Hello,

We sell pool equipment under our own brand in Australia and New Zealand and have it made under contract. For next season we need a corded robotic pool cleaner with its caddy, a poolside stand that holds the cleaner, its power supply and its cable. Our buyers are families with tiled or concrete pools up to 2.5 m deep. We plan 30,000 sets a year.

It should clean floor and walls at 0.2 m/s or more, move at least 14 m³ of water an hour, hold back grains of 0.06 mm and carry 1 kg of wet debris. Owners must be able to empty it from above, without tools. Expect 300 hours a year in chlorinated or salt water and full sun, under a three-year warranty.

The supply runs from a 230 V, 10 A outlet (AS/NZS 3112), is rated at 180 W and stands out in the rain. No more than 30 V DC may enter the water. We want 18 m of cable between supply and cleaner. A 12 mm test finger must not reach the pump's moving parts.

The cleaner has to pass between steps and ladder: at most 520 mm long, 500 mm wide and 280 mm high. One person lifts it out, so 11 kg at most, and 16 kg for the whole set without the long cable. People will heave it up while it is still draining (allow 250 N on whatever they hold) and drag it in by the cable (100 N). The stand may cover 650 × 500 mm of floor and reach 950 mm with the cable stowed.

Our price leaves AUD 320 per set ex works, packed. The maker is a normal appliance contractor: sheet metal and tube work, plastics and rubber moulding, die casting, machining, welding and electronics assembly, in house or close by, plus the usual importers of motors and connectors.

Please send us a design we can quote.

Regards,
Product manager, pool care

# The design

**What the water and the owner do to it**

1. **Loads.** At 2.5 m the sealed parts see 0.025 MPa. The handle takes 250 N and the cable 100 N. I aim for a robot about 0.5 kg heavier than its water when flooded, so it sinks but climbs with only 5 N to lift.

2. **The jet does the pressing.** The pump throws its water straight up. At 16 m³/h (0.00444 m³/s) through 2,580 mm² of open grille, thrust is 1,000 × 0.00444² / 0.00258 = 7.7 N, or about 9 N as the jet contracts. On a wall that must hold 5 N, so the grip needs a friction coefficient of about 0.6. Foam rings on the rollers supply it. A horizontal pump would need an elbow to press at all.

**One motor for two tracks**

3. **Single drive.** Two gear motors would steer better. The second adds 1.0 kg to an estimated 9.5 kg, which leaves half a kilogram to the limit, plus another seal and motor driver. The price decides: one motor drives the right track, and the two brush rollers carry the drive across to the left one. The robot steers by reversing, by pulsing the pump, and by a small wheel on one side and rubber fins on the other that meet the walls.

4. **Speed and pull.** The gear motor gives 2.5 N·m at 80 rpm. A 24-tooth pulley at 8 mm pitch moves the track at 80 × 24 × 8 / 60 = 256 mm/s and pulls 2.5 / 0.0306 = 82 N. Thrust and sunk weight together are about 14 N, so traction cannot use more than that at a friction of 1. The rest covers track bending, brushes and dirt.

5. **Guide wheels.** Straight from pulley to rollers, the track would wrap about 37° of the pulley, or 2.4 teeth. Two guide wheels, 70 mm either side, raise this to 153°, or ten teeth.

6. **Track without tensioner.** It is a 24 × 4 mm TPU band, made 1.5 % short. At 25 MPa its section has 2,400 N of stiffness, so it sits at 36 N when new. A cord and tensioner would hold pitch better but add parts on both sides.

7. **Brushes that scrub.** The rollers turn at 69 rpm. Their 45 mm radius moves at 0.32 m/s against the track's 0.26 m/s, so the blades wipe instead of rolling.

8. **Keep track pull off the motor.** Pulley and guide wheels run on 25 × 47 × 12 plastic ball races on frame stubs. A loose hexagonal adaptor passes only torque, so the track's pull, about 82 N at rated torque, goes into the frame and not into the shaft seal. Roller journals run in replaceable bushes.

**Dry in the middle, dirty at both ends**

9. **Layout.** Pump, gear motor and board share one sealed box across the robot, with a filter cartridge in front and another behind. A single bag underneath would mean turning the robot over to empty it. These lift out of the top, one under a latched lid, the other under a snapped hatch.

10. **Suction path.** Two 126 × 18 mm floor slots take the flow at about 1 m/s. Rubber flaps keep the dirt in when the pump stops. The frame is a tub on the clean side of the filters, and the shell's skirt laps its rim with 0.2 mm of play. Each cartridge has about 0.7 litre between its 50 micron panels. Drain valves in the floor open when the robot is lifted.

11. **The box.** Cover and floor span 77 mm in 3.5 mm PP-GF30: 0.75 × 0.025 × 77² / 3.5² = 9 MPa, about double at the pump's hole. The side walls stand about 100 mm high, but floor and flange hold both their edges: 0.5 × 0.025 × 101² / 3.5² = 10 MPa. A welded box would save twenty screws, but a leaking seal would then scrap both motors. The 3 mm O-ring lies in a 2.3 mm groove, a 23 % squeeze. Both shafts have greased twin-lip seals.

**Lifting, cable and supply**

12. **Handle.** Two hollow ASA halves form a bar 28 × 34 mm. With 250 N over a hand's width and legs 250 mm apart, the moment is 12.8 N·m. Because the legs rake 40° and the halves may slide on each other, I add both bending directions: 4 + 12 = 16 MPa. Four screws hold it from inside the shell.

13. **Voltage.** The supply gives 29 V. With 1.5 mm² cores, 18 m out and back is 36 × 0.0175 / 1.5 = 0.42 Ω. Both motors draw about 3.8 A, so 1.6 V is lost, and the board can still pulse them down to 24 V. They start one after the other to stay inside 180 W.

14. **Cable.** Two floats carry its robot end, and a swivel with a slip ring takes out the twist. Ferrules pass a pull through the swivel's body, past the slip ring.

**A stand that spares the brushes**

15. **Caddy.** The robot rests on a raised pad under its floor, with tracks and foam 26 mm clear of the deck, so the soft parts take no set. Two 31.75 × 1.5 mm aluminium posts carry a saddle for the cable. A side push of 18.5 N on one post, 770 mm above its socket, bends it 2.5 mm. The same tube in PP (1.4 GPa) would lean over 120 mm. I leave out wheels for cost.

**Making 30,000 a year**

- Injection moulding for nearly all plastic pieces: 0.5 to 1° draft on most walls, 3° where mould halves shut on each other. ASA for sunlit covers, ABS for the shaded frame, PP for caddy and filters, acetal for running parts.
- Pressed EPDM for bumpers, fins, drain valves and grommets; die-cut flaps; moulded foam for floats and rings.
- Sawn and drilled tube for posts and PVC rollers. They need drilling jigs but no moulds.
- Turned brass pump neck: seal seat and motor bore are cut in one chucking, so the shaft runs true in its seal.
- Bought: motors, races, seals, slip ring, converter, cable, connectors, filter panels, stainless screws, paving anchors.

**Assembly**

1. Fit seals, board and gear motor in the box. Clip the pump to the cover, plug it in, and close the box. Add impeller and guard.
2. Seat the motor unit in the frame. Fit adaptor, wheels and side floats.
3. Lay in the rollers with their bushes, stretching the tracks on before the second roller goes home. Close with the side panels, push the top floats onto the box and set in the cartridges.
4. Build handle, lid and hatch onto the shell. Pass the cable's plug down through the outlet, connect and clamp it, then lower and screw on the shell.
5. Push the cable's bush into the shell. Fit the latch with its spring, then the outlet cover. Build the caddy, then load robot, supply and cable.

For service, cartridges lift out by hand, brush mats unwrap in place, and bushes come out with their roller.

**Check against the brief**

- Speed: met on the floor, 0.256 m/s; slip on walls is to be tested.
- Flow: 16 m³/h expected; to be tested.
- Grain size: met in the 50 micron panels but missed past them, since 0.06 mm grains fit the 0.2 mm play at the tub's rim and the open hole round the adaptor; how much slips through is to be tested. These two, the cartridge necks and the covers above need soft seals that still let the air out, and the hexagonal adaptor must be made round where its seal runs.
- Debris: met for sand and silt, since about 1.4 litres hold 1 kg of anything above 0.7 kg per litre; loose wet leaves are to be tested.
- Walls: to be tested; grip, flooded weight and balance are estimates.
- Depth: box strength not shown: about 18 MPa at the pump's hole is far below PP-GF30's 70 or so in a short pull, but weld lines, heat and creep are still to be allowed for; leakage to be tested.
- Tool-free emptying from above: met.
- 300 hours a year for three years, in pool water and sun: to be tested. First the pump neck's C360 brass, which loses its zinc in salt water, must become a dezincification-resistant brass, and the supply's ABS, the PP of caddy and cable floats and the swivel's acetal UV-stabilised grades.
- Supply: 230 V, 180 W and plug met; 29 V in the water leaves 1 V to the limit, so the converter's tolerance and an over-voltage cut-out must be specified; rain to be tested.
- Cable: met, 18 m.
- Test finger: met at the grille, whose openings are at most 10.5 mm wide, and met with a cartridge out. No switch then stops the pump, and a finger could reach through the 28.5 mm under a plain guard ring. So 20 bars hang from the ring to 5.5 mm above the box's cover. Their gaps are at most 7.4 mm, and 5 N on two neighbouring tips widens the gap between them by 3 mm, to about 10 mm. What the bars cost in flow is to be tested.
- Size: met, 459 × 446 × about 250 mm over fins, wall wheel and cable guard.
- Mass: robot 9.5 kg, set 14.1 kg, both inside the limits by estimate; to be weighed.
- Lifting at 250 N: not shown in the bar: 16 MPa, against about 45 at yield in ASA, leaves out the sharp vents that notch its top edge, where the stress is to be worked out. Each rear handle screw sees up to 300 N and each rear shell screw about 145 N; their hold in the plastic is to be tested. So is a lift by the opening in the lid's front, which loads two 3 mm hinge pins.
- Cable pull: met in the swivel's body, whose spindle flange bends at 6 × 100 × 6.25 / (47 × 3²) = 9 MPa against acetal's 60 or so; the crimps, the splices and the grip in the shell are to be tested.
- Caddy: met for the floor it covers, 562 × 446 mm, and for height, about 850 mm. The stowed floats and cable hang outside that footprint, by up to about 0.2 m on the right. With 50 mm of coil on the left, that makes 446 + 200 + 50 = 696 mm against 500, a miss: the saddle needs a hook that holds floats and swivel over the robot, and must keep the coil itself, now about 530 mm wide, within the 500. It must also draw in the cable behind, where 562 + 85 = 647 mm leaves only 3 mm of the 650.
- Price: not costed, so open until the maker has quoted. Single drive, sawn tubes, wheelless caddy and elastic tracks serve it.

Trade-offs I accept:

- One drive gives less exact steering, so coverage is to be tested.
- The wall wheel's axle runs fore and aft, so it rolls up and down a wall but slides along it.

Two I don't accept:
- The motor's 6 N·m peak is 196 N at the track. I estimate that the teeth jump before that, so a hard jam will ratchet the track. The board's 3.1 A limit must come down to what the teeth hold once the TPU has relaxed, which is to be measured.
- A side push of 14.1 × 9.81 × 223 / 824 = 37 N at the saddle tips the caddy, loaded but for its long cable. With 230 V on it beside a pool, it is screwed to the paving through a hole in each of its four feet, before the robot goes on it. Four stainless 6 × 70 screws with washers and 8 mm nylon plugs must be packed in the set; the model has only their holes yet.

Besides the materials and electrical limits named above, two changes are still to be worked out, and the model below has none of these: how the soft seals stop the grains and still pass air, with the adaptor made round for its seal, and how the saddle's hook and a narrower coil hold all the cable within 650 × 500 mm. All hold up its release.

design.py (build123d, millimetres) builds the pieces and their assembly, and ends with product, the parts list, where each made piece names the folder of its shop programs. Its other words: bodies: what moves as one, the first standing still; joins: how the copies of a body hold; joints: a tree, each at 0 in the pose drawn; after: joints that move first; holds_by: the pair that keeps a setting, or hand, or load; couples: gears, screws, belts and cables; springs: their two ends; cables: drawn only; order: each copy with the way it comes from, and how far; show: about six seconds of the product at work; comes_out: pulls right out; in_place: wound, tied or threaded where it sits; yearly: how many are made in a year; spec: the ratings, loads, sizes and flows of such a product; drives: what moves each axis; tools: tool points with their payload. Part 1 of 4:

FILE: design.py
"""Corded, tracked pool cleaner on its caddy. x runs across, y to the rear, z up; the origin lies on the floor under the impeller."""
import math
from functools import cache

from build123d import *


WALL = 3
DRAFT = 1
SHUT_OFF = 3  # lean of the edges at which one half of a mould shuts on the other
COVE, RIB_COVE = WALL / 2, 0.8  # radii in the corners between walls, and at the roots of ribs
THREAD_PITCH = 1.5  # of the glands, the sockets and the swivel
SEAM = 0.4  # gap between covers

# Flooded, the robot is about 0.5 kg heavier than its water, and its floats lie high and on the drive side, so that it sinks upright.
# The pump throws about 16 m3/h, whose 9 N of thrust press it on floor or wall; the tracks run at 0.25 m/s.

# Running gear
AXLE_Y, AXLE_Z = 183, 102
PULLEY_Z, GUIDE_Y = 168, 70
TOOTH_PITCH, TOOTH_HEIGHT, TRACK_BAND = 8, 2.5, 4  # the pitch lies on the middle of the band, about which the track bends
PULLEY_TEETH, WHEEL_TEETH, TRACK_TEETH = 24, 28, 129
PULLEY_R, WHEEL_R = (n * TOOTH_PITCH / math.tau - TRACK_BAND / 2 for n in (PULLEY_TEETH, WHEEL_TEETH))
GUIDE_R = 28
TRACK_X, TRACK_WIDTH, LUG_HEIGHT, TEETH_A_LUG = 171, 24, 7.5, 3
# The track is polyurethane of 90 Shore A (25 MPa, 2400 N for its section), made 1.5 % short of its way round the wheels. Stretched on, it has its pitch
# and 36 N of tension; the rated 82 N take 11 to 17 of the 21 mm of slack that would lift its teeth out. It stands at its free length, so far inside each wheel:
TRACK_SUNK = 1.3
TRACK_END = TRACK_X + TRACK_WIDTH
RACE_BORE, RACE_OD, RACE_WIDTH, RACE_X = 25, 47, 12, 177  # ball races in the 6005 size
JOURNAL_D, JOURNAL_END = 12, 207
BUSH_D, BUSH_FLANGE_D, BUSH_FLANGE = 16, 22, 1.1
ADAPTOR_AF, ADAPTOR_X, ADAPTOR_END, ADAPTOR_HOLE = 13, 149.5, 203, 16.5
TUBE_OD, TUBE_WALL, TUBE_HALF = 50, 2.5, 166
CROSS_PIN_D, CROSS_PIN_X = 4, 157
BRUSH_R, BRUSH_HALF, BRUSH_BLADES, BRUSH_ROWS, BRUSH_PITCH = 45, 125, 12, 22, 11
BRUSH_BORE, RING_WIDTH, END_BRUSH_WIDTH = 49, 25, 14
BRUSH_TABS, BRUSH_TAB_ROWS = 7, 3

# Shell. Rows from nose to tail: y and z of the middle line, crown, shoulder radius, tuck of the side, hollow over the fender
SHELL_ROWS = [(-225, 85, 3, 12, 0, 0), (-223, 125, 3, 12, 1, 0), (-221, 163, 3, 14, 4, 0), (-182, 203, 3, 17, 8, 0), (-131, 240, 6, 22, 10, 0), (-68, 271, 11, 27, 11, 0), (0, 280, 19, 32, 13, 0),
              (74, 272, 30, 33, 13, 3), (138, 248, 36, 31, 6, 13), (183, 207, 23, 24, 2, 14), (218, 166, 5, 15, 1, 4), (221, 125, 3, 12, 1, 0), (223, 85, 3, 12, 0, 0)]
SHELL_HALF, SHELL_HUB_Z = 215, 100
ARCH = [(-230, 103), (-135, 135), (-60, 162), (0, 170), (60, 162), (135, 135), (230, 103)]  # seam between shell and side panel
MOUTH_HALF, MOUTH_Z = 198, 149
POST_X, POST_Y, POST_FRONT_Z, POST_REAR_Z = 176, 129, 206, 184  # the four shell screws
RECESS = 1.4
SHOULDER_OUTLINE = [(176, -151), (190, -143), (196, -120), (198, -80), (197, -36), (191, -18), (176, -12), (155, -16), (141, -31), (143, -62), (150, -105), (155, -135), (163, -147)]
SHOULDER_RIBS = (-88, -68, -48, -28)
SHOULDER_DISH = [(159, -117), (193, -108), (188, -143), (163, -143)]  # round the screw
SHOULDER_HOOK, HATCH_HOOK_Z = (176, -18.6, 241), 224  # lower edges of the ledges that the hooks catch
GRIP_X, GRIP_GAP = 15, 0.5  # where bay cover and hatch keep the cartridges on their seats
BAY_HALF, BAY_Y0, BAY_Y1, BAY_LAP = 105, 88, 142, 3  # openings over the filters, inside the tub's rim, and the lap of their covers
BAY_SCREW, BAY_SEAT_Z, BAY_COVER = (55, -116), 250, 2.2
CABLE_HOLE, CABLE_HOLE_D, CABLE_SLOT = (102, -5), 18, 8

# Lid and outlet cover. Rows from front to rear: y and z of the top, y and z of the buried foot, half widths at the top and at the foot
HOOD_ROWS = [(-204, 160, -170, 160, 138, 138), (-203, 195, -169, 172, 127, 136), (-202, 225, -167, 182, 117, 135), (-194, 244, -163, 190, 107, 135), (-165, 254, -150, 200, 102, 134), (-125, 269, -118, 222, 99, 131),
             (-75, 286, -72, 245, 96, 127), (-20, 293, -20, 255, 92, 120), (35, 291, 30, 255, 84, 108), (68, 286, 48, 250, 60, 86), (82, 274, 54, 245, 52, 76), (90, 240, 56, 238, 58, 74)]
LID_SEAM = [(-140, -54), (-100, -59), (-55, -80), (0, -90), (55, -80), (100, -59), (140, -54)]
GRIP_HALF, GRIP_Z = 96, 222
SLOT_Y, SLOT_PITCH, SLOTS = -179, 7, 24
HINGE_Y, HINGE_Z, HINGE_X, HINGE_EAR, HINGE_PIN_D, LID_OPEN = -194.5, 195, 115, 2, 3, 90
HINGE_PIN_LENGTH, HINGE_EAR_R, HINGE_WINDOW_Y, HINGE_RIB_Y = 24, 3.9, HINGE_Y + 9.65, -161
GRILLE_R, GRILLE_SPOKES, GRILLE_Z, DUCT_D = 35, 12, 287.5, 76.6
COVER_SCREW, COVER_SEAT_Z = (61, -54), 273
LATCH_HALF, LATCH_REAR, LATCH_FRONT, LATCH_Z, LATCH_TOP, LATCH_TRAVEL = 34, -45, -75, 274, 295, 5
BOLT_Z, BOLT_TIP, TONGUE_TIP = 266, -87.5, -84
SPRING_D, SPRING_WIRE, SPRING_Y, SPRING_FITTED, SPRING_FREE, SPRING_Z = 6, 0.55, -53, 19, 25, 279
SPRING_PLAY, SPRING_BED, SPRING_KEEPER = 0.2, 13, 9  # lengths of the ribs under and over it

# Handle, drawn in its own plane: x across, y up the legs, z toward the front. Rows from foot to middle: inner x, y; outer x, y; half depth
HANDLE_Y, HANDLE_Z, HANDLE_RAKE = 168, 277, 40
HANDLE_ROWS = [(110, -115, 166, -115, 44), (111, -70, 154, -70, 33), (111, -35, 143, -28, 22), (108, -14, 136, 15, 17), (85, -12, 92, 15, 17), (42, -12, 45, 16, 17), (0, -12, 0, 16, 17)]
HANDLE_SCREW_X, HANDLE_SCREW_Z, HANDLE_SEAT = 131, 11, -66
BUMPER_PINS, HANDLE_DOWELS = [(110, -1), (124, -11)], [(-24, 1), (24, 1)]
BAR_SCREWS, BAR_SEAT = [(-86, 1.5), (86, 1.5)], 2.4  # join the halves, from the rear
HANDLE_VENTS, HANDLE_VENT_DEPTH = [(x - 3, x + 3, 8, 40) for x in (-42, 42)], 2.5
FOOT_OUTLINE = [(109, 110), (112, 72), (130, 60), (148, 74), (160, 115), (161, 158), (140, 172), (112, 162)]

# Side panels
PANEL_X, PANEL_BOTTOM, PANEL_END, PANEL_LIP_X, PANEL_FLANGE_X = 214, 81, 222, 202, 206
CLIP_Y, CLIP_Z, CLIP_X, CLIP_HALF = (-113, 0, 113), 85, 184, 5
SIDE_WHEEL_X, SIDE_WHEEL_Z, SIDE_WHEEL_R = 207.5, 102, 11
FIN_Y, FIN_PEGS = 200, [(205, 97), (212, 97)]

# Frame
FLOOR_Z, FRAME_HALF, FRAME_END, LEAN = 68, 164.5, 129, 7.5
BRIDGE_HALF, BRIDGE_TOP, ARM_X, ARM_END = 122, 121, 196, 207
INTAKE_X, INTAKE_Y, INTAKE_LENGTH, INTAKE_WIDTH = -22, 3, 126, 18
# The tub is the pump's suction room. Its rim stands TUB_GAP under the shell, whose skirt laps it inside, so that little water misses the filters.
TUB_GAP, SKIRT_GAP, SKIRT_DEPTH = 0.4, 0.2, 6
SKIRT_INSIDE = [(161.1, -144), (161.1, 141.7), (105, 144), (40, 145.3)]
DRAIN_X, DRAIN_Y, DRAIN_R = 92, 90, 29

# Filter cartridges
PANEL_THICK = 7.5
FILTER_Y, FILTER_Z, FILTER_HALF, FILTER_DEPTH, FILTER_HEIGHT, FILTER_WALL, FILTER_GRIP = 93, 80, 98, 25, 130, 2.2, 17
SPIGOT_DEPTH, SPIGOT_WALL, SPIGOT_TAPER = 5, 2.4, 9  # round the intake; it stays in its neck when suction lifts the cartridge
FLAP_THICK, FLAP_PLAN = 1.5, (INTAKE_X - INTAKE_LENGTH / 2 - 2, INTAKE_X + INTAKE_LENGTH / 2 + 2, -14.8, 14.4)
FLAP_PEGS, FLAP_PEG_D = [(INTAKE_X + k * 55, -10.5) for k in (-1, 0, 1)], 3.4

# Motor unit
BOX_X, BOX_Y, BOX_BOTTOM, BOX_TOP, BOX_WALL = 140, 42, 97, 202, 3.5
SHELF_X, SHELF_Z = -36.5, 152  # the floor steps up under the board
FLANGE_X, FLANGE_Y, FLANGE = 155, 58, 4
BOX_MOUNTS = [(sx * 143, sy * 60) for sx in (-1, 1) for sy in (-1, 1)]
BOX_SCREW_X, BOX_SCREW_Y, BOX_SIDE_PITCH, BOX_END_PITCH, BOX_BOSS_D, BOX_PAD_Z = 149, 52, 40, 36, 8, 194.5
BOX_SCREWS = [(k * BOX_SIDE_PITCH, s * BOX_SCREW_Y) for k in range(-3, 4) for s in (-1, 1)] + [(s * BOX_SCREW_X, k * BOX_END_PITCH) for k in (-1, 0, 1) for s in (-1, 1)]
BOX_PEG, BOX_PEG_D = (137, 54.5), 4  # on two opposite towers; they line the shaft up with its stub
FLOAT_PEGS, FLOAT_SEAT_Z = [(133, -26), (133, 26)], 209.5
BOX_CLIP_X = 22
CORD, GROOVE_DEPTH = 3, 2.3
SHAFT_D, SHAFT_FLAT, SHAFT_AF, SEAL_OD, SEAL_WIDTH = 8, 3.3, 6, 22, 7
PILOT_D, PILOT_HEIGHT, CRADLE_X = 18, 4, 46  # the spigot on each motor, which centres its shaft in the seal
PILOT_BORE, PILOT_RIBS, PILOT_CRUSH = 18.6, 6, 0.12  # the moulded bore grips the spigot by crush ribs
WASHER_D, WASHER_LIP, WASHER_THICK = 11, 6.2, 1
MOTOR_FACE_X, MOTOR_D, MOTOR_SQUARE, MOTOR_HOLES, MOTOR_LENGTH, MOTOR_SHAFT_END = 134.5, 54, 60, 47, 96, 161
PUMP_D, PUMP_LENGTH, PUMP_FACE_Z, PUMP_HOLES, PUMP_SHAFT_END = 63, 95, 198, 41, 244
NECK_D, NECK_FLANGE_D, NECK_TOP, NECK_SEAT, COLLAR_TOP = 29.9, 47, 218, 7.4, 213
NECK_RING_Z, NECK_RING_ROOT, NECK_RING_WIDTH, NECK_CLIP_ROOT, NECK_CLIP_WIDTH, FORK_THICK = 206, 27, 2.5, 26, 1.3, 1.21
IMPELLER_R, IMPELLER_Z, IMPELLER_HEIGHT, IMPELLER_BLADES = 33, 233, 23, 3
GUARD_LEGS, GUARD_SEAT_Z, GUARD_Z0, GUARD_Z1 = [(sx * 33, sy * 33) for sx in (-1, 1) for sy in (-1, 1)], 217, 234, 262
SOCKET_X, SOCKET_D, SOCKET_FLAT, SOCKET_TOP, SOCKET_BORE, SOCKET_FLOOR, LOCK_NUT = -94, 25, 11.5, 226, 18, 209.5, 5
LEAD_D, LEAD_Y, LEAD_Z, HOLDER_X, HOLDER_SPAN = 7, 43, 217, 60, 19
BOARD_X, BOARD_Z, BOARD_LENGTH, BOARD_WIDTH, BOARD_THICK, BOARD_CORNER = -85, 165, 92, 66, 1.6, 3
BOARD_PLUGS = {"J1": (-38, 2), "J2": (37, 17), "J3": (37, -12)}
BOARD_HOLES = [(sx * 41, sy * 28) for sx in (-1, 1) for sy in (-1, 1)]

# Caddy
BASE_HALF, BASE_FRONT, BASE_STEP_Y, BASE_REAR, CADDY_REAR = 223, -229, 197, 305, 333
REST_X, REST_Y, REST_STUDS, REST_STUD_D = 92, 62, [(-62, -25), (62, 25)], 24
REST_DISH_D, REST_DISH = 20, 0.8  # clears the stump of the frame's sprue
RIM_Z, DECK_Z, STEP_Z, REAR_Z, NOTCH_Z = 35, 31, 22, 41, 11
REAR_SCREWS = [(sx * x, y) for sx in (-1, 1) for x, y in ((120, 220), (190, 288))]
PAVING_SCREWS = [(sx * 175, sy * 175) for sx in (-1, 1) for sy in (-1, 1)]  # one through each foot
CADDY_POST_X, CADDY_POST_Y, CADDY_POST_D, CADDY_POST_WALL, CADDY_POST_Z0, CADDY_POST_Z1 = 178, 247, 31.75, 1.5, 7, 607
POST_SOCKET_D, POST_RIB, POST_NECK_Z, POST_NECK_SLOT = 38.4, 12, 8, 1.6
POST_SCREW_Z, POST_BUTTON_Z, SADDLE_SCREW_Z, POST_PILOT = 48, 592, 623, 3.4
CONNECTOR_WEB = (-4.8, -1.4)
SADDLE_ROWS = [(180, 620, -19), (176, 684, -16), (168, 754, -8), (132, 795, 8), (70, 816, 13), (0, 823, 14)]  # x, z, depth of the trough
SADDLE_HALF, SADDLE_BOTTOM = 60, 638
SADDLE_OPENING = [(-170, 625), (-145, 680), (-78, 733), (0, 750), (78, 733), (145, 680), (170, 625)]

# Supply
SUPPLY_HALF, SUPPLY_Y, SUPPLY_BOTTOM, SUPPLY_SHOULDER, SUPPLY_TOP, SUPPLY_SOCKET_Z, SUPPLY_EAR = 139, 306, 110, 325, 353, 250, 153
SUPPLY_FRONT = [(47, 100), (47, 205), (62, 228), (62, 266), (20, 302), (13, 318), (11, 360)]  # depth from the joint, z
SUPPLY_BACK = [(19, 100), (19, 290), (11, 304), (10, 360)]
SUPPLY_WALL, SUPPLY_BLEND, SUPPLY_ROOF, ENTRY_DEPTH = 2.6, 5, 304, 22
SUPPLY_SCREWS = [(sx * 120, z) for sx in (-1, 1) for z in (130, 280)]
SUPPLY_BOSS, SUPPLY_GAP, SUPPLY_TAPE = 22, 1.35, 2
GLAND_D, OUTLET_D, OUTLET_FLAT, GASKET, GASKET_FREE = 16, 20, 9.2, 1.2, 1.5
CLAMP_X, CLAMP_DEPTH, CLAMP_SPAN, CLAMP_THICK, CLAMP_BITE = -112, 36, 17, 3.5, 1.5  # anchors the mains cord
CONVERTER_Z, CONVERTER_SEAT, CONVERTER_HOLES = 168, 35, [(sx * 74, sz * 44) for sx in (-1, 1) for sz in (-1, 1)]
BUTTON_X = -62

# Cable
CABLE_D, MAINS_D = 11, 7
FLOAT_LENGTH, FLOAT_D, FLOAT_SCREWS = 136, 70, [(sx * 30, sy * 16) for sx in (-1, 1) for sy in (-1, 1)]
FLOAT_ENDS = [((240, 47, 230), (298, 88, 114)), ((330, 172, 100), (385, 290, 152))]
SWIVEL_ENDS, SWIVEL_D, SWIVEL_BODY, SWIVEL_LENGTH = ((316, 366, 516), (280, 268, 636)), 38, 122, 156
GUARD_PATH = [(100, -5, 262), (107, -3, 282), (126, 5, 297), (152, 17, 298)]
SPLICES = [Vector(p) for p in ((240, 240, 700), (254, 246, 676), (352, 408, 444), (363, 411, 416))]
BAND_AT, BAND_WIDTH, BAND_PITCH = (238, 284, 585), 38, 11.5
PLUG_AT = (-440, 252, 19)
COIL_TURNS = [(266, 366, 340), (212, 466, 300), (215, 446, 288), (218, 428, 312), (226, 412, 284), (229, 398, 322), (232, 386, 296), (236, 372, 276), (244, 360, 312), (250, 392, 274), (240, 356, 288)]  # left x, bottom z and y
MAINS_LIE = [(-342, 292, 16), (-290, 312, 26), (-250, 292, 36), (-252, 250, 30), (-300, 262, 22), (-338, 305, 26), (-322, 348, 34), (-272, 330, 40), (-240, 290, 46), (-238, 245, 40), (-275, 232, 14), (-305, 275, 8), (-335, 325, 8), (-305, 362, 12),
             (-265, 330, 22), (-238, 308, 58), (-228, 302, 88), (-250, 306, 96), (-266, 314, 62), (-290, 322, 52), (-292, 308, 84), (-268, 296, 124), (-242, 290, 172), (-220, 285, 228)]

LOW = (Align.CENTER, Align.CENTER, Align.MIN)
ADD, CUT, KEEP = Mode.ADD, Mode.SUBTRACT, Mode.INTERSECT
SIDES = (-1, 1)
ACROSS = Plane.YZ  # sketches in y and z, extruded along +x
ALONG = Plane.XZ  # sketches in x and z, extruded along -y


def slope(degrees):
    return math.tan(math.radians(degrees))


def pegs(spots, z0, z1, d, mode=ADD, draft=DRAFT, at=Plane.XY):
    """Round bosses or holes, d across at z0, narrowing toward z1 by the draft."""
    height = abs(z1 - z0)
    with Locations(*[at.location * Location((x, y, z0), (180 * (z1 < z0), 0, 0)) for x, y in spots]):
        if draft:
            Cone(d / 2, d / 2 - height * slope(draft), height, align=LOW, mode=mode)
        else:
            Cylinder(d / 2, height, align=LOW, mode=mode)


def raise_sketch(sketch, z0, z1, mode=ADD, draft=0, at=Plane.XY):
    """Extrudes a sketch from z0 to z1 of the plane, narrowing by the draft."""
    way = at.z_dir * math.copysign(1, z1 - z0)
    faces = [at.offset(z0).location * face for face in sketch.faces()]
    extrude([face if face.normal_at().dot(way) > 0 else -face for face in faces], amount=abs(z1 - z0), taper=draft, mode=mode)


def oblongs(spans, r=0):
    """Rectangles (x0, x1, y0, y1) with corners of radius r."""
    with BuildSketch() as plan:
        for x0, x1, y0, y1 in spans:
            with Locations(((x0 + x1) / 2, (y0 + y1) / 2)):
                if r:
                    RectangleRounded(abs(x1 - x0), abs(y1 - y0), r)
                else:
                    Rectangle(abs(x1 - x0), abs(y1 - y0))
    return plan.sketch


def blocks(spans, z0, z1, mode=ADD, draft=DRAFT, r=0, at=Plane.XY):
    """Rectangular pads, ribs or pockets, full size at z0."""
    raise_sketch(oblongs(spans, r), z0, z1, mode, draft, at)


def outline(points, r=0, grow=0):
    """A polygon with its corners rounded by r, grown outward."""
    anticlockwise = sum(a[0] * b[1] - a[1] * b[0] for a, b in zip(points, [*points[1:], points[0]])) > 0
    with BuildSketch() as plan:
        with BuildLine():
            Polyline(*(points if anticlockwise else points[::-1]), close=True)
        make_face()
        if grow:
            offset(amount=grow, kind=Kind.INTERSECTION)
        if r:
            fillet(plan.vertices(), r)
    return plan.sketch


def curved(points, corners=(), grow=0):
    """A face under a spline, closed through the corners; without corners the spline closes on itself."""
    if grow:
        ring = [Vector(p) for p in points]
        points = [p + (b - a).normalized().cross(Vector(0, 0, 1)) * grow for a, p, b in zip(ring[-1:] + ring, ring, ring[1:] + ring[:1])]
    with BuildSketch() as plan:
        with BuildLine():
            Spline(*points, periodic=not corners)
            if corners:
                Polyline(points[-1], *corners, points[0])
        make_face()
    return plan.sketch


def turned(profile, mode=ADD):
    """Revolves a closed profile of (radius, z) about z."""
    revolve(Plane.XZ.location * outline(profile), Axis.Z, mode=mode)


def sharp_edges(builder, where, inside):
    """The sharp inside or outside edges of a piece whose middles lie at that place."""
    sides = {}
    for face in builder.faces():
        for edge in face.edges():
            if where(edge @ 0.5):
                sides.setdefault(edge, []).append((face.normal_at(edge @ 0.5), edge % 0.5))
    turns = {edge: pair[0][0].cross(pair[1][0]).dot(pair[0][1]) for edge, pair in sides.items() if len(pair) == 2}
    return [edge for edge, turn in turns.items() if (-turn if inside else turn) > 0.5]


def cove(builder, r, where=lambda p: True):
    """Rounds the inside corners at that place."""
    fillet(sharp_edges(builder, where, True), r)


def around(spots, r):
    """The test for a place within r of one of the spots, in plan."""
    return lambda p: any(math.dist((p.X, p.Y), spot) < r for spot in spots)


def both(x, y):
    return [(-x, y), (x, y)]


def fair(points, steps=2):
    """Points on the cubic B-spline that the given points control."""
    p = [points[0] * 2 - points[1], *points, points[-1] * 2 - points[-2]]
    spots = [(k, j / steps) for k in range(len(points) - 1) for j in range(steps)] + [(len(points) - 2, 1)]
    return [(p[k] * (1 - t) ** 3 + p[k + 1] * (3 * t ** 3 - 6 * t * t + 4) + p[k + 2] * (1 + 3 * t * (1 + t - t * t)) + p[k + 3] * t ** 3) / 6 for k, t in spots]


def lofted(net, inset):
    """The solid under a skin that is lofted through arched sections; inset moves the skin inward, along its normal."""
    grid = list(zip(*(fair(list(column)) for column in zip(*(fair(row) for row in net)))))
    sections = []
    for i, row in enumerate(grid):
        before, after, chord = grid[max(i - 1, 0)], grid[min(i + 1, len(grid) - 1)], row[-1] - row[0]
        square = chord.cross(row[len(row) // 2] - row[0]).normalized()
        points = []
        for j, point in enumerate(row):
            ahead = after[j] - before[j] if 0 < i < len(grid) - 1 else square * square.dot(after[j] - before[j])
            ahead *= math.copysign(1, ahead.dot(square))
            points.append(point - (row[min(j + 1, len(row) - 1)] - row[max(j - 1, 0)]).cross(ahead).normalized() * -inset)
        sections.append(Wire([Edge.make_spline(points, parameters=list(range(len(points)))), Edge.make_line(points[-1], points[0])]))
    return Solid.make_loft(sections)


# ---------------------------------------------------------------- skins

@cache
def shell_skin(inset=0):
    net = []
    for y, z, crown, radius, tuck, hollow in SHELL_ROWS:
        way = Vector(0, y, z - SHELL_HUB_Z)
        reach, way = way.length, way.normalized()
        edge = reach - crown
        side = lambda r, less=0: (SHELL_HALF - way.Z * r / 65 - (max(way.Z * r - 50, 0) / 40) ** 2 - less, r)
        corner = side(edge, tuck)
        top = lambda x, less=0: (x, reach - crown * (x / corner[0]) ** 2 - less)
        flat = corner[0] - radius
        half = [side(30), side((30 + edge - radius) / 2), side(edge - radius, tuck / 8), corner, top(flat, hollow), top(flat * 0.75), top(flat * 0.4)]
        net.append([Vector(x, 0, SHELL_HUB_Z) + way * r for x, r in half + [(0, reach)] + [(-x, r) for x, r in half[::-1]]])
    return lofted(net, inset)


@cache
def hood_skin(inset=0):
    net = []
    for y, z, foot_y, foot_z, top, foot in HOOD_ROWS:
        root, rise = Vector(0, foot_y, foot_z), Vector(0, y - foot_y, z - foot_z)
        bend = 1 - 13 / rise.length
        half = [(foot, 0), (foot + (top - foot) * bend / 2, bend / 2), (foot + (top - foot) * bend, bend * 0.96), (top, 0.96), (top - 14, 0.97), (top * 0.45, 0.995)]
        net.append([root + Vector(x, 0, 0) + rise * t for x, t in half + [(0, 1)] + [(-x, t) for x, t in half[::-1]]])
    return lofted(net, inset)


@cache
def handle_skin(way, inset=0):
    """Half of the handle, on the side `way` of its joint, which it overlaps."""
    net = []
    for xi, yi, xo, yo, depth in HANDLE_ROWS + [(-xi, yi, -xo, yo, depth) for xi, yi, xo, yo, depth in HANDLE_ROWS[-2::-1]]:
        inner, across = Vector(xi, yi), Vector(xo - xi, yo - yi)
        lean, bend = 0.1 * depth / across.length, 6.5 / across.length
        half = [(-0.5 / across.length, -6), (lean / 4, depth / 4), (lean * 0.6, depth - 7), (lean, depth), (lean + bend, depth)]
        level = 0.6 * (way > 0) * max(across.Y, 0) / across.length ** 2  # the top of the bar lies level
        net.append([inner + across * t + Vector(0, 0, way * z) for t, z in half + [(1 - t - level * max(z - depth / 4, 0), z) for t, z in half[::-1]]])
    return lofted(net, inset)


@cache
def saddle_skin(inset=0):
    net = []
    for x, z, trough in SADDLE_ROWS + [(-x, z, trough) for x, z, trough in SADDLE_ROWS[-2::-1]]:
        way = Vector(x, 0, z - SADDLE_ROWS[0][1])
        reach, way = way.length, way.normalized()
        wall = lambda r, less=0: (SADDLE_HALF + 4 - way.Z * r / 30 - less, r)
        half = [wall(40), wall(reach / 2), wall(reach - 35), wall(reach - 12, 1), wall(reach, 3), wall(reach, 13), wall(reach - trough, 25)]
        net.append([Vector(0, y, SADDLE_ROWS[0][1]) + way * r for y, r in half + [(0, reach - trough)] + [(-y, r) for y, r in half[::-1]]])
    return lofted(net, inset)


def under_arch(drop=0):
    points = [(y, z - drop) for y, z in ARCH]
    return curved(points, [(ARCH[-1][0], 40), (ARCH[0][0], 40)])


def layer(plan, outer, inner, draft=0):
    """The part of the shell's skin between two insets that lies over a plan."""
    with BuildPart() as patch:
        raise_sketch(plan, 160, 300, draft=draft)
        add(shell_skin(outer), mode=KEEP)
        add(shell_skin(inner), mode=CUT)
    return patch.part


def mirrored(points, side):
    return [(side * x, y) for x, y in points[::side]]


HANDLE_PLACE = Location((0, HANDLE_Y, HANDLE_Z), (90 - HANDLE_RAKE, 0, 0))
HANDLE_SEATS = [(HANDLE_PLACE * Pos(sx * HANDLE_SCREW_X, HANDLE_SEAT, sz * HANDLE_SCREW_Z)).position for sx in SIDES for sz in SIDES]
FILTER_PLACE = Location((0, -FILTER_Y, FILTER_Z), (LEAN, 0, 0))
GRIP_TOP = (FILTER_PLACE * Pos(0, 0, FILTER_HEIGHT + FILTER_GRIP)).position
HATCH_HOOKS = [Location((s * BAY_HALF, (BAY_Y0 + BAY_Y1) / 2, HATCH_HOOK_Z), (0, 0, 90 - s * 90)) for s in SIDES]
SHOULDER_HOOKS = {s: Location((s * SHOULDER_HOOK[0], *SHOULDER_HOOK[1:]), (0, 0, 90)) for s in SIDES}
HATCH_PLAN = (-BAY_HALF - BAY_LAP, BAY_HALF + BAY_LAP, BAY_Y0 - BAY_LAP, BAY_Y1 + BAY_LAP)


# ---------------------------------------------------------------- shell and covers

def well(spots, floor, d, inset=1.5, mode=ADD):
    """Cones that stand on a floor, d across there, and widen up into the shell's wall."""
    with BuildPart() as cones:
        pegs(spots, 290, floor, d + 2 * (290 - floor) * slope(DRAFT))
        if mode == ADD:
            add(shell_skin(inset), mode=KEEP)
    add(cones.part, mode=mode)


def handle_pocket(grow, floor, draft=DRAFT):
    """The two hollows in which the handle's bosses seat, square to its legs; more draft widens them upward."""
    grow += 62 * (slope(draft) - slope(DRAFT))
    with BuildPart() as pocket:
        blocks([(s * (HANDLE_SCREW_X - 8 - grow), s * (HANDLE_SCREW_X + 8 + grow), 108 - grow, 151 + grow) for s in SIDES], 262, 195, draft=draft, r=7 + grow)
        split(bisect_by=Plane(HANDLE_PLACE * Location((0, HANDLE_SEAT - floor, 0), (-90, 0, 0))), keep=Keep.TOP)
    return pocket.part


HOOK_WINDOW, HOOK_CREST = (-0.7, 1.15, 2.7), -1.2  # back, front and half width of the pin that forms the barb, at its tip


def barb_room(back, front, half, z0, z1):
    """The room of a pin that comes down along a hook's arm to form its barb; its three free sides lean by the shut-off angle."""
    spread = (z1 - z0) * slope(SHUT_OFF)
    with BuildPart() as room:
        raise_sketch(outline([(back + (z1 - z0) * slope(0.5), z0), (front, z0), (front + spread, z1), (back, z1)]), -10, 10, at=ALONG)
        raise_sketch(outline([(-half, z0), (half, z0), (half + spread, z1), (-half - spread, z1)]), -10, 10, KEEP, at=ACROSS)
    return room.part


def hook(place, half, ledge=0.25):
    """A springy arm under a cover, whose barb passes a ledge of the shell; it is square as far as `ledge`, and ramped at 45 degrees beyond. x points to the ledge"""
    at = Plane(place)
    with BuildPart(mode=Mode.PRIVATE) as arm:
        blocks([(-2.2, 0, -half, half)], 30, -5, draft=0.5, at=at)
        add(shell_skin(0.4), mode=KEEP)
    add(arm.part)
    add(place * barb_room(*HOOK_WINDOW, -0.1, 30), mode=CUT)
    raise_sketch(outline([(-1.2, -0.1), (ledge, -0.1), (1.05, ledge - 1.15), (1.05, -1.5), (-0.6, -5), (-1.2, -5)]), -2.5, 2.5, at=Plane(place * ALONG.location))


def mouth(grow=0):
    return outline([(-MOUTH_HALF - 2, 80), (MOUTH_HALF + 2, 80), (MOUTH_HALF - 1, MOUTH_Z), (1 - MOUTH_HALF, MOUTH_Z)], 12 + grow, grow)


def hinge_ear(side):
    """Ear for the lid's pin. It runs on as a rib over and under the shell's wall, where a second rib crosses it."""
    x0, x1, low, high = side * (HINGE_X - HINGE_EAR), side * (HINGE_X + HINGE_EAR), HINGE_Z - HINGE_EAR_R, HINGE_Z + 24
    with BuildSketch() as profile:
        add(outline([(HINGE_Y, low), (HINGE_Y + 16, low), (HINGE_RIB_Y, high - 6), (HINGE_RIB_Y, high), (HINGE_Y - 2, HINGE_Z + HINGE_EAR_R - 0.6)]))
        with Locations((HINGE_Y, HINGE_Z)):
            Circle(HINGE_EAR_R)
    with BuildPart() as under:
        blocks([(side * (HINGE_X - WALL / 2), side * (HINGE_X + WALL / 2), HINGE_WINDOW_Y - 1, HINGE_RIB_Y + 1)], high, low - 1, draft=0.5)
        add(shell_skin(1.5), mode=KEEP)
    with BuildPart() as within:
        blocks([(-200, 200, HINGE_WINDOW_Y, 0)], 150, 250, draft=0)
        add(shell_skin(2.2), mode=KEEP)
    with BuildPart() as ear:
        blocks([(x0, x1, HINGE_Y - 6, HINGE_RIB_Y + 1)], low - 1, high + 1, draft=0.5)
        add(within.part, mode=CUT)
        add(under.part)
        raise_sketch(profile.sketch, -130, 130, KEEP, at=ACROSS)
        with BuildPart(mode=Mode.PRIVATE) as cross:
            blocks([(side * (HINGE_X - 30), side * (HINGE_X + 30), HINGE_Y + 19, HINGE_Y + 21.4)], high, HINGE_Z + 0.5, draft=0.5)
            add(shell_skin(1.8), mode=KEEP)
        add(cross.part)
    return ear.part


def make_shell():
    with BuildPart() as shell:
        add(shell_skin())
        raise_sketch(under_arch(), -230, 230, CUT, at=ACROSS)
        add(shell_skin(WALL), mode=CUT)
        # the mouths for the brushes, at nose and tail
        for s in SIDES:
            raise_sketch(mouth(), s * 190, s * 240, CUT, at=ALONG)
        # recesses for the shoulder panels and the hatch
        for plan in [curved(mirrored(SHOULDER_OUTLINE, s), grow=SEAM) for s in SIDES] + [oblongs([HATCH_PLAN], 10)]:
            add(layer(plan, -3, RECESS), mode=CUT)
        # wells for the four screws
        well(both(POST_X, -POST_Y), POST_FRONT_Z, 19, 2.2)
        well(both(POST_X, -POST_Y), POST_FRONT_Z + 2.5, 14.4, mode=CUT)
        well(both(POST_X, POST_Y), POST_REAR_Z, 15.5)
        well(both(POST_X, POST_Y), POST_REAR_Z + 2.5, 10.5, mode=CUT)
        pegs(both(POST_X, -POST_Y) + both(POST_X, POST_Y), 215, 180, 5.4, CUT, 0)
        with BuildPart(mode=Mode.PRIVATE) as under:
            # skirt that laps the tub's rim all round, and ledges for the hooks
            add(tub(WALL + SKIRT_GAP, 280))
            raise_sketch(outline(SKIRT_INSIDE + mirrored(SKIRT_INSIDE, -1)), 190, 285, CUT, 0.5)
            add(Pos(0, 0, -SKIRT_DEPTH) * shell_skin(WALL), mode=CUT)
            split(bisect_by=Plane.XY.offset(195))
            for place in HATCH_HOOKS + list(SHOULDER_HOOKS.values()):
                blocks([(0, 2.6, -6, 6)], 30, 0, draft=0.5, at=Plane(place))
            add(shell_skin(2.2), mode=KEEP)
        add(under.part)
        for place in SHOULDER_HOOKS.values():
            blocks([(-3.6, 0, -4.8, 4.8)], 30, 5, CUT, 0, at=Plane(place))
        # seats for the handle
        add(handle_pocket(2.5, WALL) & shell_skin(1.5))
        add(handle_pocket(0, 0), mode=CUT)
        pegs([(p.X, p.Y - WALL / 2 * math.sin(math.radians(HANDLE_RAKE))) for p in HANDLE_SEATS], 250, 200, 5.9, CUT, 0)
        # ears for the lid's pins, and windows into which its feet swing
        for s in SIDES:
            blocks([(s * (GRIP_HALF - 0.4), s * 130.2, -203.3, HINGE_WINDOW_Y)], 205, 165, CUT, 0)
            add(hinge_ear(s))
            pegs([(HINGE_Y, HINGE_Z)], s * (HINGE_X - HINGE_EAR - 1), s * (HINGE_X + HINGE_EAR + 1), HINGE_PIN_D, CUT, 0, ACROSS)
        # filter openings, outlet, and the cable's hole with the slot by which its plug and nut pass through the outlet
        blocks([(-BAY_HALF, BAY_HALF, s * BAY_Y0, s * BAY_Y1) for s in SIDES], 290, 200, CUT, 0, 4)
        pegs([(0, 0)], 290, 250, DUCT_D + 0.2, CUT, 0)  # the narrow gap round the duct lets the air out
        pegs([CABLE_HOLE], 290, 250, CABLE_HOLE_D, CUT, 0)
        blocks([(GRILLE_R, CABLE_HOLE[0], CABLE_HOLE[1] - CABLE_SLOT / 2, CABLE_HOLE[1] + CABLE_SLOT / 2)], 290, 250, CUT, 0)
        # bosses for the outlet cover, rails for the latch, post and bed for its spring
        pegs(both(*COVER_SCREW), 267.5, COVER_SEAT_Z, 9)
        pegs(both(*COVER_SCREW), 267.5, 259, 9)
        pegs(both(*COVER_SCREW), COVER_SEAT_Z, 261, 3.5, CUT, 0.5)
        with BuildPart(mode=Mode.PRIVATE) as rails:
            blocks([(x - 1.2, x + 1.2, -70, LATCH_REAR - 3) for x in (-17, 17)], 262, LATCH_Z)
            blocks([(-3.4, 3.4, SPRING_Y - 0.3, SPRING_Y + 4)], 262, SPRING_Z + 4)
            blocks([(-1.2, 1.2, SPRING_Y - SPRING_BED, SPRING_Y + 1)], 262, SPRING_Z - SPRING_D / 2 - SPRING_PLAY)
            add(shell_skin(1.5), mode=CUT)
        add(rails.part)
    return shell.part


def shoulder_panel(side):
    plan = mirrored(SHOULDER_OUTLINE, side)
    screw = [(side * POST_X, -POST_Y)]
    with BuildPart() as panel:
        add(layer(curved(plan), -0.6, RECESS - 0.1))
        # the dish round the screw with its brow, and the crescent ribs
        add(layer(outline(mirrored(SHOULDER_DISH, side), 7), -3, 0.1), mode=CUT)
        with BuildSketch(mode=Mode.PRIVATE) as ribs:
            for y, half, bow in [(y, 19, 3.5) for y in SHOULDER_RIBS] + [(-POST_Y + 20, 15, 1)]:
                middle = 173 - (y - SHOULDER_RIBS[0]) / 9
                inner, outer = (side * (middle - half), y - half / 2), (side * (middle + half), y + half / 5)
                with BuildLine():
                    ThreePointArc(inner, (side * middle, y + bow), outer)
                    Line(outer, (outer[0], outer[1] - 1.5))
                    ThreePointArc((outer[0], outer[1] - 1.5), (side * middle, y + bow - 4.5), (inner[0], inner[1] - 1.5))
                    Line((inner[0], inner[1] - 1.5), inner)
                make_face()
        add(layer(ribs.sketch, -2, 0.4))
        well(screw, POST_FRONT_Z + 2.5, 14, 0.4)
        well(screw, POST_FRONT_Z + 4.5, 10, mode=CUT)
        pegs(screw, 215, 200, 5.4, CUT, 0)
        hook(SHOULDER_HOOKS[side], 4.5, 0.7)
    return panel.part


def make_left_shoulder_panel():
    return shoulder_panel(-1)


def make_right_shoulder_panel():
    return shoulder_panel(1)


def make_hatch():
    """Flush cover over the rear filter, with a hook at each end; the floors of its two finger wells keep the cartridge on its seat"""
    x0, x1, y0, y1 = HATCH_PLAN
    fingers, floor = both(GRIP_X, -GRIP_TOP.Y), GRIP_TOP.Z + GRIP_GAP
    with BuildPart() as hatch:
        add(layer(oblongs([(x0 + SEAM, x1 - SEAM, y0 + SEAM, y1 - SEAM)], 9.6), -0.8, RECESS - 0.1))
        well(fingers, floor, 22.6, 0.4)
        well(fingers, floor + 1.8, 19, mode=CUT)
        for place in HATCH_HOOKS:
            hook(place, 7)
            add(place * Pos(2, 0) * barb_room(*HOOK_WINDOW, -0.1, 30), mode=CUT)  # the window runs out through the edge
        cove(hatch, 1, lambda p: abs(p.X) < 2 * GRIP_X)
        cove(hatch, RIB_COVE, lambda p: BAY_HALF - 5 < abs(p.X) < BAY_HALF - 1.6 and p.Z > HATCH_HOOK_Z + 10)
    return hatch.part


def make_bay_cover():
    """Screwed under the lid, it shuts the front filter opening, and suction draws it down. Its two ribs keep the cartridge on its seat"""
    x0, x1, y0, y1 = HATCH_PLAN
    screws = both(*BAY_SCREW)
    with BuildPart() as cover:
        add(layer(oblongs([(x0, x1, -y1, -y0)], 7), -0.1 - BAY_COVER, -0.1))
        with BuildPart(mode=Mode.PRIVATE) as cups:
            pegs(screws, BAY_SEAT_Z - 15, BAY_SEAT_Z, 13)
            add(shell_skin(-1), mode=CUT)
        with BuildPart(mode=Mode.PRIVATE) as keepers:
            blocks([(s * 2 * GRIP_X - 1, s * 2 * GRIP_X + 1, GRIP_TOP.Y - 6, GRIP_TOP.Y + 6) for s in SIDES], 256, GRIP_TOP.Z + GRIP_GAP, draft=0.5)
            add(shell_skin(-1), mode=KEEP)
        add([cups.part, keepers.part])
        pegs(screws, BAY_SEAT_Z - 15, BAY_SEAT_Z - BAY_COVER, 8.4, CUT)
        pegs(screws, BAY_SEAT_Z - 5, BAY_SEAT_Z, 3.9, CUT, 0)
    return cover.part


def hood(part):
    """The lid's (-1) or the outlet cover's (1) share of the grey hood."""
    seam = [(x, y + part * SEAM / 2) for x, y in LID_SEAM]
    with BuildPart() as share:
        add(hood_skin())
        add(shell_skin(-SEAM), mode=CUT)
        raise_sketch(curved(seam, [(140, part * 230), (-140, part * 230)]), 150, 300, KEEP)
        add(hood_skin(WALL - 0.2), mode=CUT)
    return share.part


def under_hood(solid):
    """What lies between the shell and the middle of the hood's wall."""
    return (solid & hood_skin(1.4)) - shell_skin(-0.8)


def grip_opening(grow=0):
    return outline([(-GRIP_HALF - 2, 150), (GRIP_HALF + 2, 150), (GRIP_HALF - 1, GRIP_Z), (1 - GRIP_HALF, GRIP_Z)], 22 + grow, grow)


def make_lid():
    with BuildPart() as lid:
        add(hood(-1))
        # grip opening, the row of drain slots in its groove, and the vents
        raise_sketch(grip_opening(), 188, 215, CUT, at=ALONG)
        with BuildPart(mode=Mode.PRIVATE) as groove:
            blocks([(-SLOTS * SLOT_PITCH / 2 - 1, SLOTS * SLOT_PITCH / 2 + 1, SLOT_Y - 3.2, SLOT_Y + 3.2)], 240, 260, draft=-DRAFT, r=1.5)
            add(hood_skin(1), mode=CUT)
        add(groove.part, mode=CUT)
        blocks([(x - 2.6, x + 2.6, SLOT_Y - 2, SLOT_Y + 2) for x in (SLOT_PITCH * (k - (SLOTS - 1) / 2) for k in range(SLOTS))], 260, 230, CUT, 0)
        blocks([(s * 80, s * 99, y - 1.7, y + 1.7) for s in SIDES for y in (-80, -91)], 295, 255, CUT, 0, 1.2)
        with BuildPart(mode=Mode.PRIVATE) as inside:
            # bulkhead behind the grip, hinge cheeks, the tongue's root and bosses for the bay cover
            blocks([(-135, 135, -158.5, -155.5)], 260, 200, draft=0.6)
            blocks([(s * (HINGE_X - HINGE_EAR - 3.5), s * (HINGE_X - HINGE_EAR - 0.2), -203, HINGE_Y + 5) for s in SIDES], 232, HINGE_Z - 8, draft=0.5)
            blocks([(-10.5, 10.5, -93.2, -90.1)], 280, BOLT_Z - 2.6, draft=0.6)
            pegs(both(*BAY_SCREW), 276, BAY_SEAT_Z, 8.2)
        add(under_hood(inside.part))
        cove(lid, COVE, lambda p: abs(p.X) < 1 and abs(p.Y + 157) < 3)
        cove(lid, RIB_COVE, around(both(*BAY_SCREW), 6))
        cove(lid, RIB_COVE, lambda p: GRIP_HALF + 4 < abs(p.X) < HINGE_X - HINGE_EAR - 2 and p.Y < HINGE_Y + 10)
        pegs(both(*BAY_SCREW), BAY_SEAT_Z, BAY_SEAT_Z + 17, 2.9, CUT, 0.5)
        blocks([(-8, 8, -92, TONGUE_TIP)], BOLT_Z - 0.2, BOLT_Z - 2.6, draft=0)
        for s in SIDES:  # the pins go in through the feet
            pegs([(HINGE_Y, HINGE_Z)], s * (HINGE_X - 8), s * (HINGE_X + 20), HINGE_PIN_D + 0.25, CUT, 0, ACROSS)
    return lid.part


def half_moon(grow=0, back=0):
    with BuildSketch() as plan:
        with BuildLine():
            ThreePointArc((-LATCH_HALF - grow, LATCH_REAR), (0, LATCH_FRONT - grow), (LATCH_HALF + grow, LATCH_REAR))
            Polyline((LATCH_HALF + grow, LATCH_REAR), (LATCH_HALF + grow, LATCH_REAR + 1 + back), (-LATCH_HALF - grow, LATCH_REAR + 1 + back), (-LATCH_HALF - grow, LATCH_REAR))
        make_face()
    return plan.sketch


def latch_top(drop=0):
    return Plane((0, LATCH_REAR, LATCH_TOP - drop), (1, 0, 0), (0, -0.2, 1))

def make_outlet_cover():
    with BuildPart() as cover:
        add(hood(1))
        with BuildPart(mode=Mode.PRIVATE) as inside:
            # duct down to the impeller guard, skirt that guides the latch
            pegs([(0, 0)], 292, GUARD_Z1 + 0.3, DUCT_D, draft=0.8)
            raise_sketch(half_moon(2.6, LATCH_TRAVEL + 2.5), 292, LATCH_Z + 2.3, draft=0.6)
            pegs(both(*COVER_SCREW), 292, COVER_SEAT_Z, 14)
            add(hood_skin(1.4), mode=KEEP)
        add(inside.part)
        with BuildPart(mode=Mode.PRIVATE) as box:  # stands on the shell round the cable's slot, and shuts it
            x, y = CABLE_HOLE[0] - 12.4, CABLE_HOLE[1]
            blocks([(GRILLE_R, x, y - CABLE_SLOT / 2 - 2.4, y + CABLE_SLOT / 2 + 2.4)], 293, 268, draft=0.5)
            blocks([(GRILLE_R - 1, x - 2, y - CABLE_SLOT / 2 - 0.5, y + CABLE_SLOT / 2 + 0.5)], 267, 294, CUT, 0.5)
            add(hood_skin(1.2), mode=KEEP)
            add(shell_skin(-0.1), mode=CUT)
        add(box.part)
        # the bezel that rises to the latch, and the grille in its dish
        with BuildPart(mode=Mode.PRIVATE) as bezel:
            raise_sketch(Pos(0, -LATCH_REAR) * half_moon(11, LATCH_TRAVEL + 9), -6, 0, draft=55, at=latch_top(2))
            add(hood_skin(1.4), mode=CUT)
        add(bezel.part)
        pegs([(0, 0)], GRILLE_Z, GRILLE_Z - WALL, 2 * GRILLE_R + 4, draft=0)
        pegs([(0, 0)], GRILLE_Z, 291, 2 * GRILLE_R + 4, draft=0)
        pegs([(0, 0)], GUARD_Z1, GRILLE_Z - WALL, 2 * GRILLE_R + 1.2, CUT, 0.8)
        pegs([(0, 0)], GRILLE_Z + 10, GRILLE_Z, 2 * GRILLE_R + 20 * slope(20), CUT, 20)
        with BuildSketch(mode=Mode.PRIVATE) as grille:
            for outer, inner in ((GRILLE_R - 0.5, 24), (21.5, 6.5)):
                Circle(outer)
                Circle(inner, mode=CUT)
            with PolarLocations(0, GRILLE_SPOKES // 2, angular_range=180):
                Rectangle(2 * GRILLE_R, 2.2, mode=CUT)
        raise_sketch(grille.sketch, GRILLE_Z, GRILLE_Z - WALL, CUT)
        raise_sketch(half_moon(0.7, LATCH_TRAVEL + 0.5), 296, 270, CUT, 0.6)
        pegs(both(*COVER_SCREW), 292, COVER_SEAT_Z + 2.2, 9.4, CUT)
        pegs(both(*COVER_SCREW), 280, 270, 4.6, CUT, 0)
        blocks([(CABLE_HOLE[0] - 12, 130, CABLE_HOLE[1] - 12, CABLE_HOLE[1] + 13)], 296, 260, CUT, 0, 10)
        # radii under the hood: in and round the duct, round the latch's skirt and the screws' wells
        cove(cover, 0.7, lambda p: around([(0, 0)], GRILLE_R + 1)(p) and abs(p.Z - GRILLE_Z + WALL) < 0.1)
        cove(cover, 1, lambda p: around([(0, 0)], GRILLE_R + 4.5)(p) and p.Y > 10 and GRILLE_Z - 2 < p.Z < GRILLE_Z + 1.5 and not around([(0, 0)], GRILLE_R + 2.5)(p))
        cove(cover, 1, lambda p: abs(p.X) < 1 and LATCH_FRONT - 4 < p.Y < LATCH_FRONT - 1)
        cove(cover, 1, lambda p: around(both(*COVER_SCREW), 8)(p) and p.Z > COVER_SEAT_Z + 5)
    return cover.part


def make_latch():
    with BuildPart() as latch:
        raise_sketch(half_moon(), LATCH_Z, 300, draft=DRAFT)
        split(bisect_by=latch_top(), keep=Keep.BOTTOM)
        # flange under the cover, and the bolt with its lead-in
        raise_sketch(half_moon(3), LATCH_Z, LATCH_Z + 2)
        bolt = [(LATCH_FRONT - 1.5, LATCH_Z + 2), (LATCH_FRONT - 6.3, LATCH_Z + 2), (LATCH_FRONT - 6.5, BOLT_Z + 3.4), (BOLT_TIP + 3, BOLT_Z + 3.4), (BOLT_TIP, BOLT_Z + 0.7), (BOLT_TIP, BOLT_Z), (LATCH_FRONT - 3.6, BOLT_Z), (LATCH_FRONT - 3.4, LATCH_Z), (LATCH_FRONT - 1.5, LATCH_Z)]
        with BuildPart(mode=Mode.PRIVATE) as nose:
            raise_sketch(outline(bolt), -8, 8, at=ACROSS)
            blocks([(-7, 7, -95, -70)], BOLT_Z - 1, LATCH_Z + 3, KEEP)
        add(nose.part)
        with BuildPart(mode=Mode.PRIVATE) as room:
            raise_sketch(half_moon(-2.8), LATCH_Z - 1, 300, draft=DRAFT)
            blocks([(-40, 40, -90, LATCH_REAR - 1.6)], LATCH_Z - 2, 300, KEEP)
            split(bisect_by=latch_top(2.5), keep=Keep.BOTTOM)
            blocks([(x - 1.1, x + 1.1, -80, LATCH_REAR) for x in (-4.8, 4.8)], 300, LATCH_Z + 1, CUT, 0.5)  # ribs that guide the spring
            keeper = SPRING_Y - LATCH_TRAVEL - 1
            blocks([(-0.9, 0.9, keeper - SPRING_KEEPER, keeper)], 300, SPRING_Z + SPRING_D / 2 + SPRING_PLAY, CUT, 0.5)  # keeps the spring on its bed
        add(room.part, mode=CUT)
        cove(latch, 1.2, lambda p: p.Z > LATCH_Z + 5)
        cove(latch, RIB_COVE, lambda p: p.Z < LATCH_Z + 1 and p.Y < LATCH_FRONT and abs(p.X) < 1)
    return latch.part


def bumper_outline(side, grow=0):
    """The corner of the handle, as seen from the front."""
    with BuildSketch() as plan:
        add(outline(mirrored([(104, 5), (104, 18), (130, 17), (142, -2), (142, -9), (130, -9), (124, 3)], side), grow=grow))
        for x, y, r in ((130, 17, 22), (142, -2, 10), (124, 3, 10)):
            fillet(plan.vertices().sort_by_distance((side * x, y))[0], r)
    return plan.sketch


def handle_half(way):
    local = HANDLE_PLACE.inverse()
    with BuildPart() as half:
        add(handle_skin(way))
        split(bisect_by=Plane.XY, keep=Keep.TOP if way > 0 else Keep.BOTTOM)
        add(local * shell_skin(-2.7), mode=CUT)
        add(handle_skin(way, 2.6), mode=CUT)
        # screw bosses on webs
        screws = both(HANDLE_SCREW_X, way * HANDLE_SCREW_Z)
        pegs(screws, -HANDLE_SEAT - 24, -HANDLE_SEAT, 10.4, at=ALONG)
        with BuildPart(mode=Mode.PRIVATE) as webs:
            blocks([(x - 1.3, x + 1.3, z, way * 45) for x, z in screws], -HANDLE_SEAT - 24, -HANDLE_SEAT - 5, at=ALONG)
            add(handle_skin(way, 1.3), mode=KEEP)
            add(local * shell_skin(-3.2), mode=CUT)
        add(webs.part)
        pegs(screws, -HANDLE_SEAT, -HANDLE_SEAT - 21.5, 4, CUT, 0.5, ALONG)
        # pins and shoulders that hold the bumpers
        pins = [spot for x, y in BUMPER_PINS for spot in both(x, y)]
        with BuildPart(mode=Mode.PRIVATE) as shoulders:
            pegs(pins, way * 22, way * 6, 5.6)
            pegs(HANDLE_DOWELS, way * 22, 0, 6.4)
            pegs(BAR_SCREWS, way * 22, 0, 8 if way > 0 else 12.4)
            add(handle_skin(way, 1.3), mode=KEEP)
        add(shoulders.part)
        pegs(pins, way * 6, way * 0.2, 3.2)
        if way > 0:  # dowels locate the halves, and two screws draw them together
            pegs(HANDLE_DOWELS, 0, -4, 2.8)
            pegs(BAR_SCREWS, 0, 12, 2.9, CUT, 0.5)
        else:
            pegs(HANDLE_DOWELS, 0, -13, 3, CUT)
            pegs(BAR_SCREWS, -22, -BAR_SEAT, 8, CUT)
            pegs(BAR_SCREWS, -BAR_SEAT, 0, 3.9, CUT, 0)
        for s in SIDES:
            raise_sketch(bumper_outline(s, 0.15), -30, 30, CUT)
        if way > 0:  # vents in the top of the bar, and dimples for the grip
            blocks(HANDLE_VENTS, 0, HANDLE_VENT_DEPTH, CUT, 0)
            pegs([(16 * k, y) for k in range(-3, 4) for y in (-4, 2)], 20, 16.1, 3, CUT, 0)
    return half.part


def make_handle_front():
    return handle_half(1)


def make_handle_rear():
    return handle_half(-1)


def bumper(side):
    with BuildPart() as pad:
        raise_sketch(bumper_outline(side), -16, 16)
        raise_sketch(outline([(-20, -15), (12, -15), (19, -5), (17, 3), (9, 15), (-20, 15)], 9), -150, 150, KEEP, at=ACROSS)
        # the root that the handle's halves trap
        raise_sketch(outline(mirrored([(105.5, -5), (105.5, 8), (119, 8), (129, 0), (132, -15.5), (119.5, -15.5), (116, -5)], side), 1.5), -6, 6)
        pegs(mirrored(BUMPER_PINS, side), -6, 6, 3.2, CUT, 0)
    return pad.part


def make_left_bumper():
    return bumper(-1)


def make_right_bumper():
    return bumper(1)


def handle_foot(side):
    with BuildPart() as foot:
        add(layer(curved(mirrored(FOOT_OUTLINE, side)), -2.6, -0.1))
        blocks([(side * (HANDLE_SCREW_X - 8), side * (HANDLE_SCREW_X + 8), 110, 153)], 262, 195, CUT, 0, 7)
        blocks([HATCH_PLAN], 280, 195, CUT, 0, 10)
    return foot.part


def make_left_handle_foot():
    return handle_foot(-1)


def make_right_handle_foot():
    return handle_foot(1)


def panel_plan(inset=0):
    """The side panel's outline, in y and z, carried on upward past its arch."""
    end, bottom = PANEL_END - inset, PANEL_BOTTOM + inset
    with BuildSketch() as plan:
        add(oblongs([(-end, end, bottom, 220)], 22 - inset))
    return plan.sketch


def arch_room(drop):
    """What lies under the arch, which rises inward by the draft."""
    with BuildPart() as room:
        extrude(ACROSS.offset(PANEL_X + 1).location * under_arch(drop), amount=40, dir=(-1, 0, slope(DRAFT)))
    return room.part


def clip_bars(profile, grow=0):
    """A profile in x and z at each clip, narrowing inward by the shut-off angle."""
    side = [(x, CLIP_HALF + grow + (x - PANEL_LIP_X) * slope(SHUT_OFF)) for x in (CLIP_X - 6, PANEL_X + 2)]
    with BuildPart() as bar:
        raise_sketch(outline(profile, grow=grow), -2 * CLIP_HALF, 2 * CLIP_HALF, at=ALONG)
        raise_sketch(outline(side + [(x, -y) for x, y in side[::-1]]), PANEL_BOTTOM - 1, CLIP_Z + 5, KEEP)
    return Part() + [Pos(0, y) * bar.part for y in CLIP_Y]


def clip_slots(grow=0):
    """The room of the pins that form the barbs; their backs fall to the barbs' crests at the shut-off angle."""
    tip, root = CLIP_X - 0.3, PANEL_X + 1
    return clip_bars([(tip, CLIP_Z - 1.6 + (root - tip) * slope(0.5)), (root, CLIP_Z - 1.6), (root, CLIP_Z + (root - tip) * slope(SHUT_OFF)), (tip, CLIP_Z)], grow)


def side_panel(wheel):
    """The right-hand way round; the left one is turned half round."""
    with BuildPart() as panel:
        raise_sketch(panel_plan(), PANEL_LIP_X, PANEL_X, draft=DRAFT, at=ACROSS)
        fillet(panel.faces().sort_by(Axis.X)[-1].edges(), 6)
        with BuildPart(mode=Mode.PRIVATE) as room:
            raise_sketch(panel_plan(2.8), PANEL_LIP_X - 1, PANEL_X - WALL, draft=DRAFT, at=ACROSS)
            fillet(room.faces().sort_by(Axis.X)[-1].edges(), 3.2)
        add(room.part, mode=CUT)
        with BuildPart(mode=Mode.PRIVATE) as step:
            blocks([(-151, 151, 100, 200)], PANEL_X - 2, PANEL_FLANGE_X - 1, at=ACROSS)
            add(arch_room(3), mode=CUT)
        add(step.part)
        add(arch_room(SEAM), mode=KEEP)
        # flange that runs up behind the shell to the guide stubs
        with BuildSketch(mode=Mode.PRIVATE) as flange:
            add(outline([(-150, 100), (150, 100), (150, 136), (GUIDE_Y + 8, PULLEY_Z + 10), (-GUIDE_Y - 8, PULLEY_Z + 10), (-150, 136)], 8))
            add(under_arch(2.5), mode=CUT)
        raise_sketch(flange.sketch, PANEL_FLANGE_X - 2.6, PANEL_FLANGE_X, at=ACROSS)
        pegs(both(GUIDE_Y, PULLEY_Z), 200, 208, 4.6, CUT, 0, ACROSS)
        # clips that catch behind beads under the frame; their slots show
        taper = (PANEL_LIP_X - CLIP_X + 4) * slope(0.5)
        add(clip_bars([(CLIP_X - 4, PANEL_BOTTOM + taper), (PANEL_LIP_X, PANEL_BOTTOM), (PANEL_LIP_X, CLIP_Z + 0.1), (CLIP_X - 4, CLIP_Z + 0.1 - taper)]))
        add(clip_slots(), mode=CUT)
        raise_sketch(outline([(CLIP_X - 5, CLIP_Z - 1.9), (CLIP_X - 0.9, CLIP_Z + 0.3), (CLIP_X - 5, CLIP_Z + 0.3)]), -150, 150, CUT, at=ALONG)
        blocks([(s * (AXLE_Y + BUSH_D / 2 + 0.2), s * (AXLE_Y + BUSH_D / 2 + 3), AXLE_Z - 5, AXLE_Z + 5) for s in SIDES], PANEL_X - 2, PANEL_LIP_X - 1, at=ACROSS)  # keep the bushes in their seats
        if wheel:
            # slot for the wall wheel, and the forks for its axle
            for s in SIDES:
                with BuildPart(mode=Mode.PRIVATE) as cheek:
                    blocks([(s * 4.6, s * 7.6, SIDE_WHEEL_Z - 6, SIDE_WHEEL_Z + 6)], PANEL_X - 2, SIDE_WHEEL_X - 2, at=ACROSS)
                    pegs([(SIDE_WHEEL_X, SIDE_WHEEL_Z)], -9, 9, 4.3, CUT, 0, ALONG)
                    blocks([(200, SIDE_WHEEL_X, SIDE_WHEEL_Z - 2.15, SIDE_WHEEL_Z + 2.15)], -9, 9, CUT, 0, at=ALONG)
                add(cheek.part)
            blocks([(-4.5, 4.5, SIDE_WHEEL_Z - 13, SIDE_WHEEL_Z + 13)], PANEL_X + 1, PANEL_X - 4, CUT, 0, 3, ACROSS)
        else:
            pegs([(s * y, z) for s in SIDES for y, z in FIN_PEGS], PANEL_X + 1, PANEL_X - 5, 3.4, CUT, 0, ACROSS)
    return panel.part


def make_wheel_panel():
    return side_panel(True)


def make_fin_panel():
    return side_panel(False)


def make_side_wheel():
    with BuildPart() as wheel:
        turned([(0, -8), (2, -8), (2, -1), (7.9, -1), (8, -4.2), (10, -4.2), (SIDE_WHEEL_R, 0), (10, 4.2), (8, 4.2), (7.9, 1), (2, 1), (2, 8), (0, 8)])
    return wheel.part
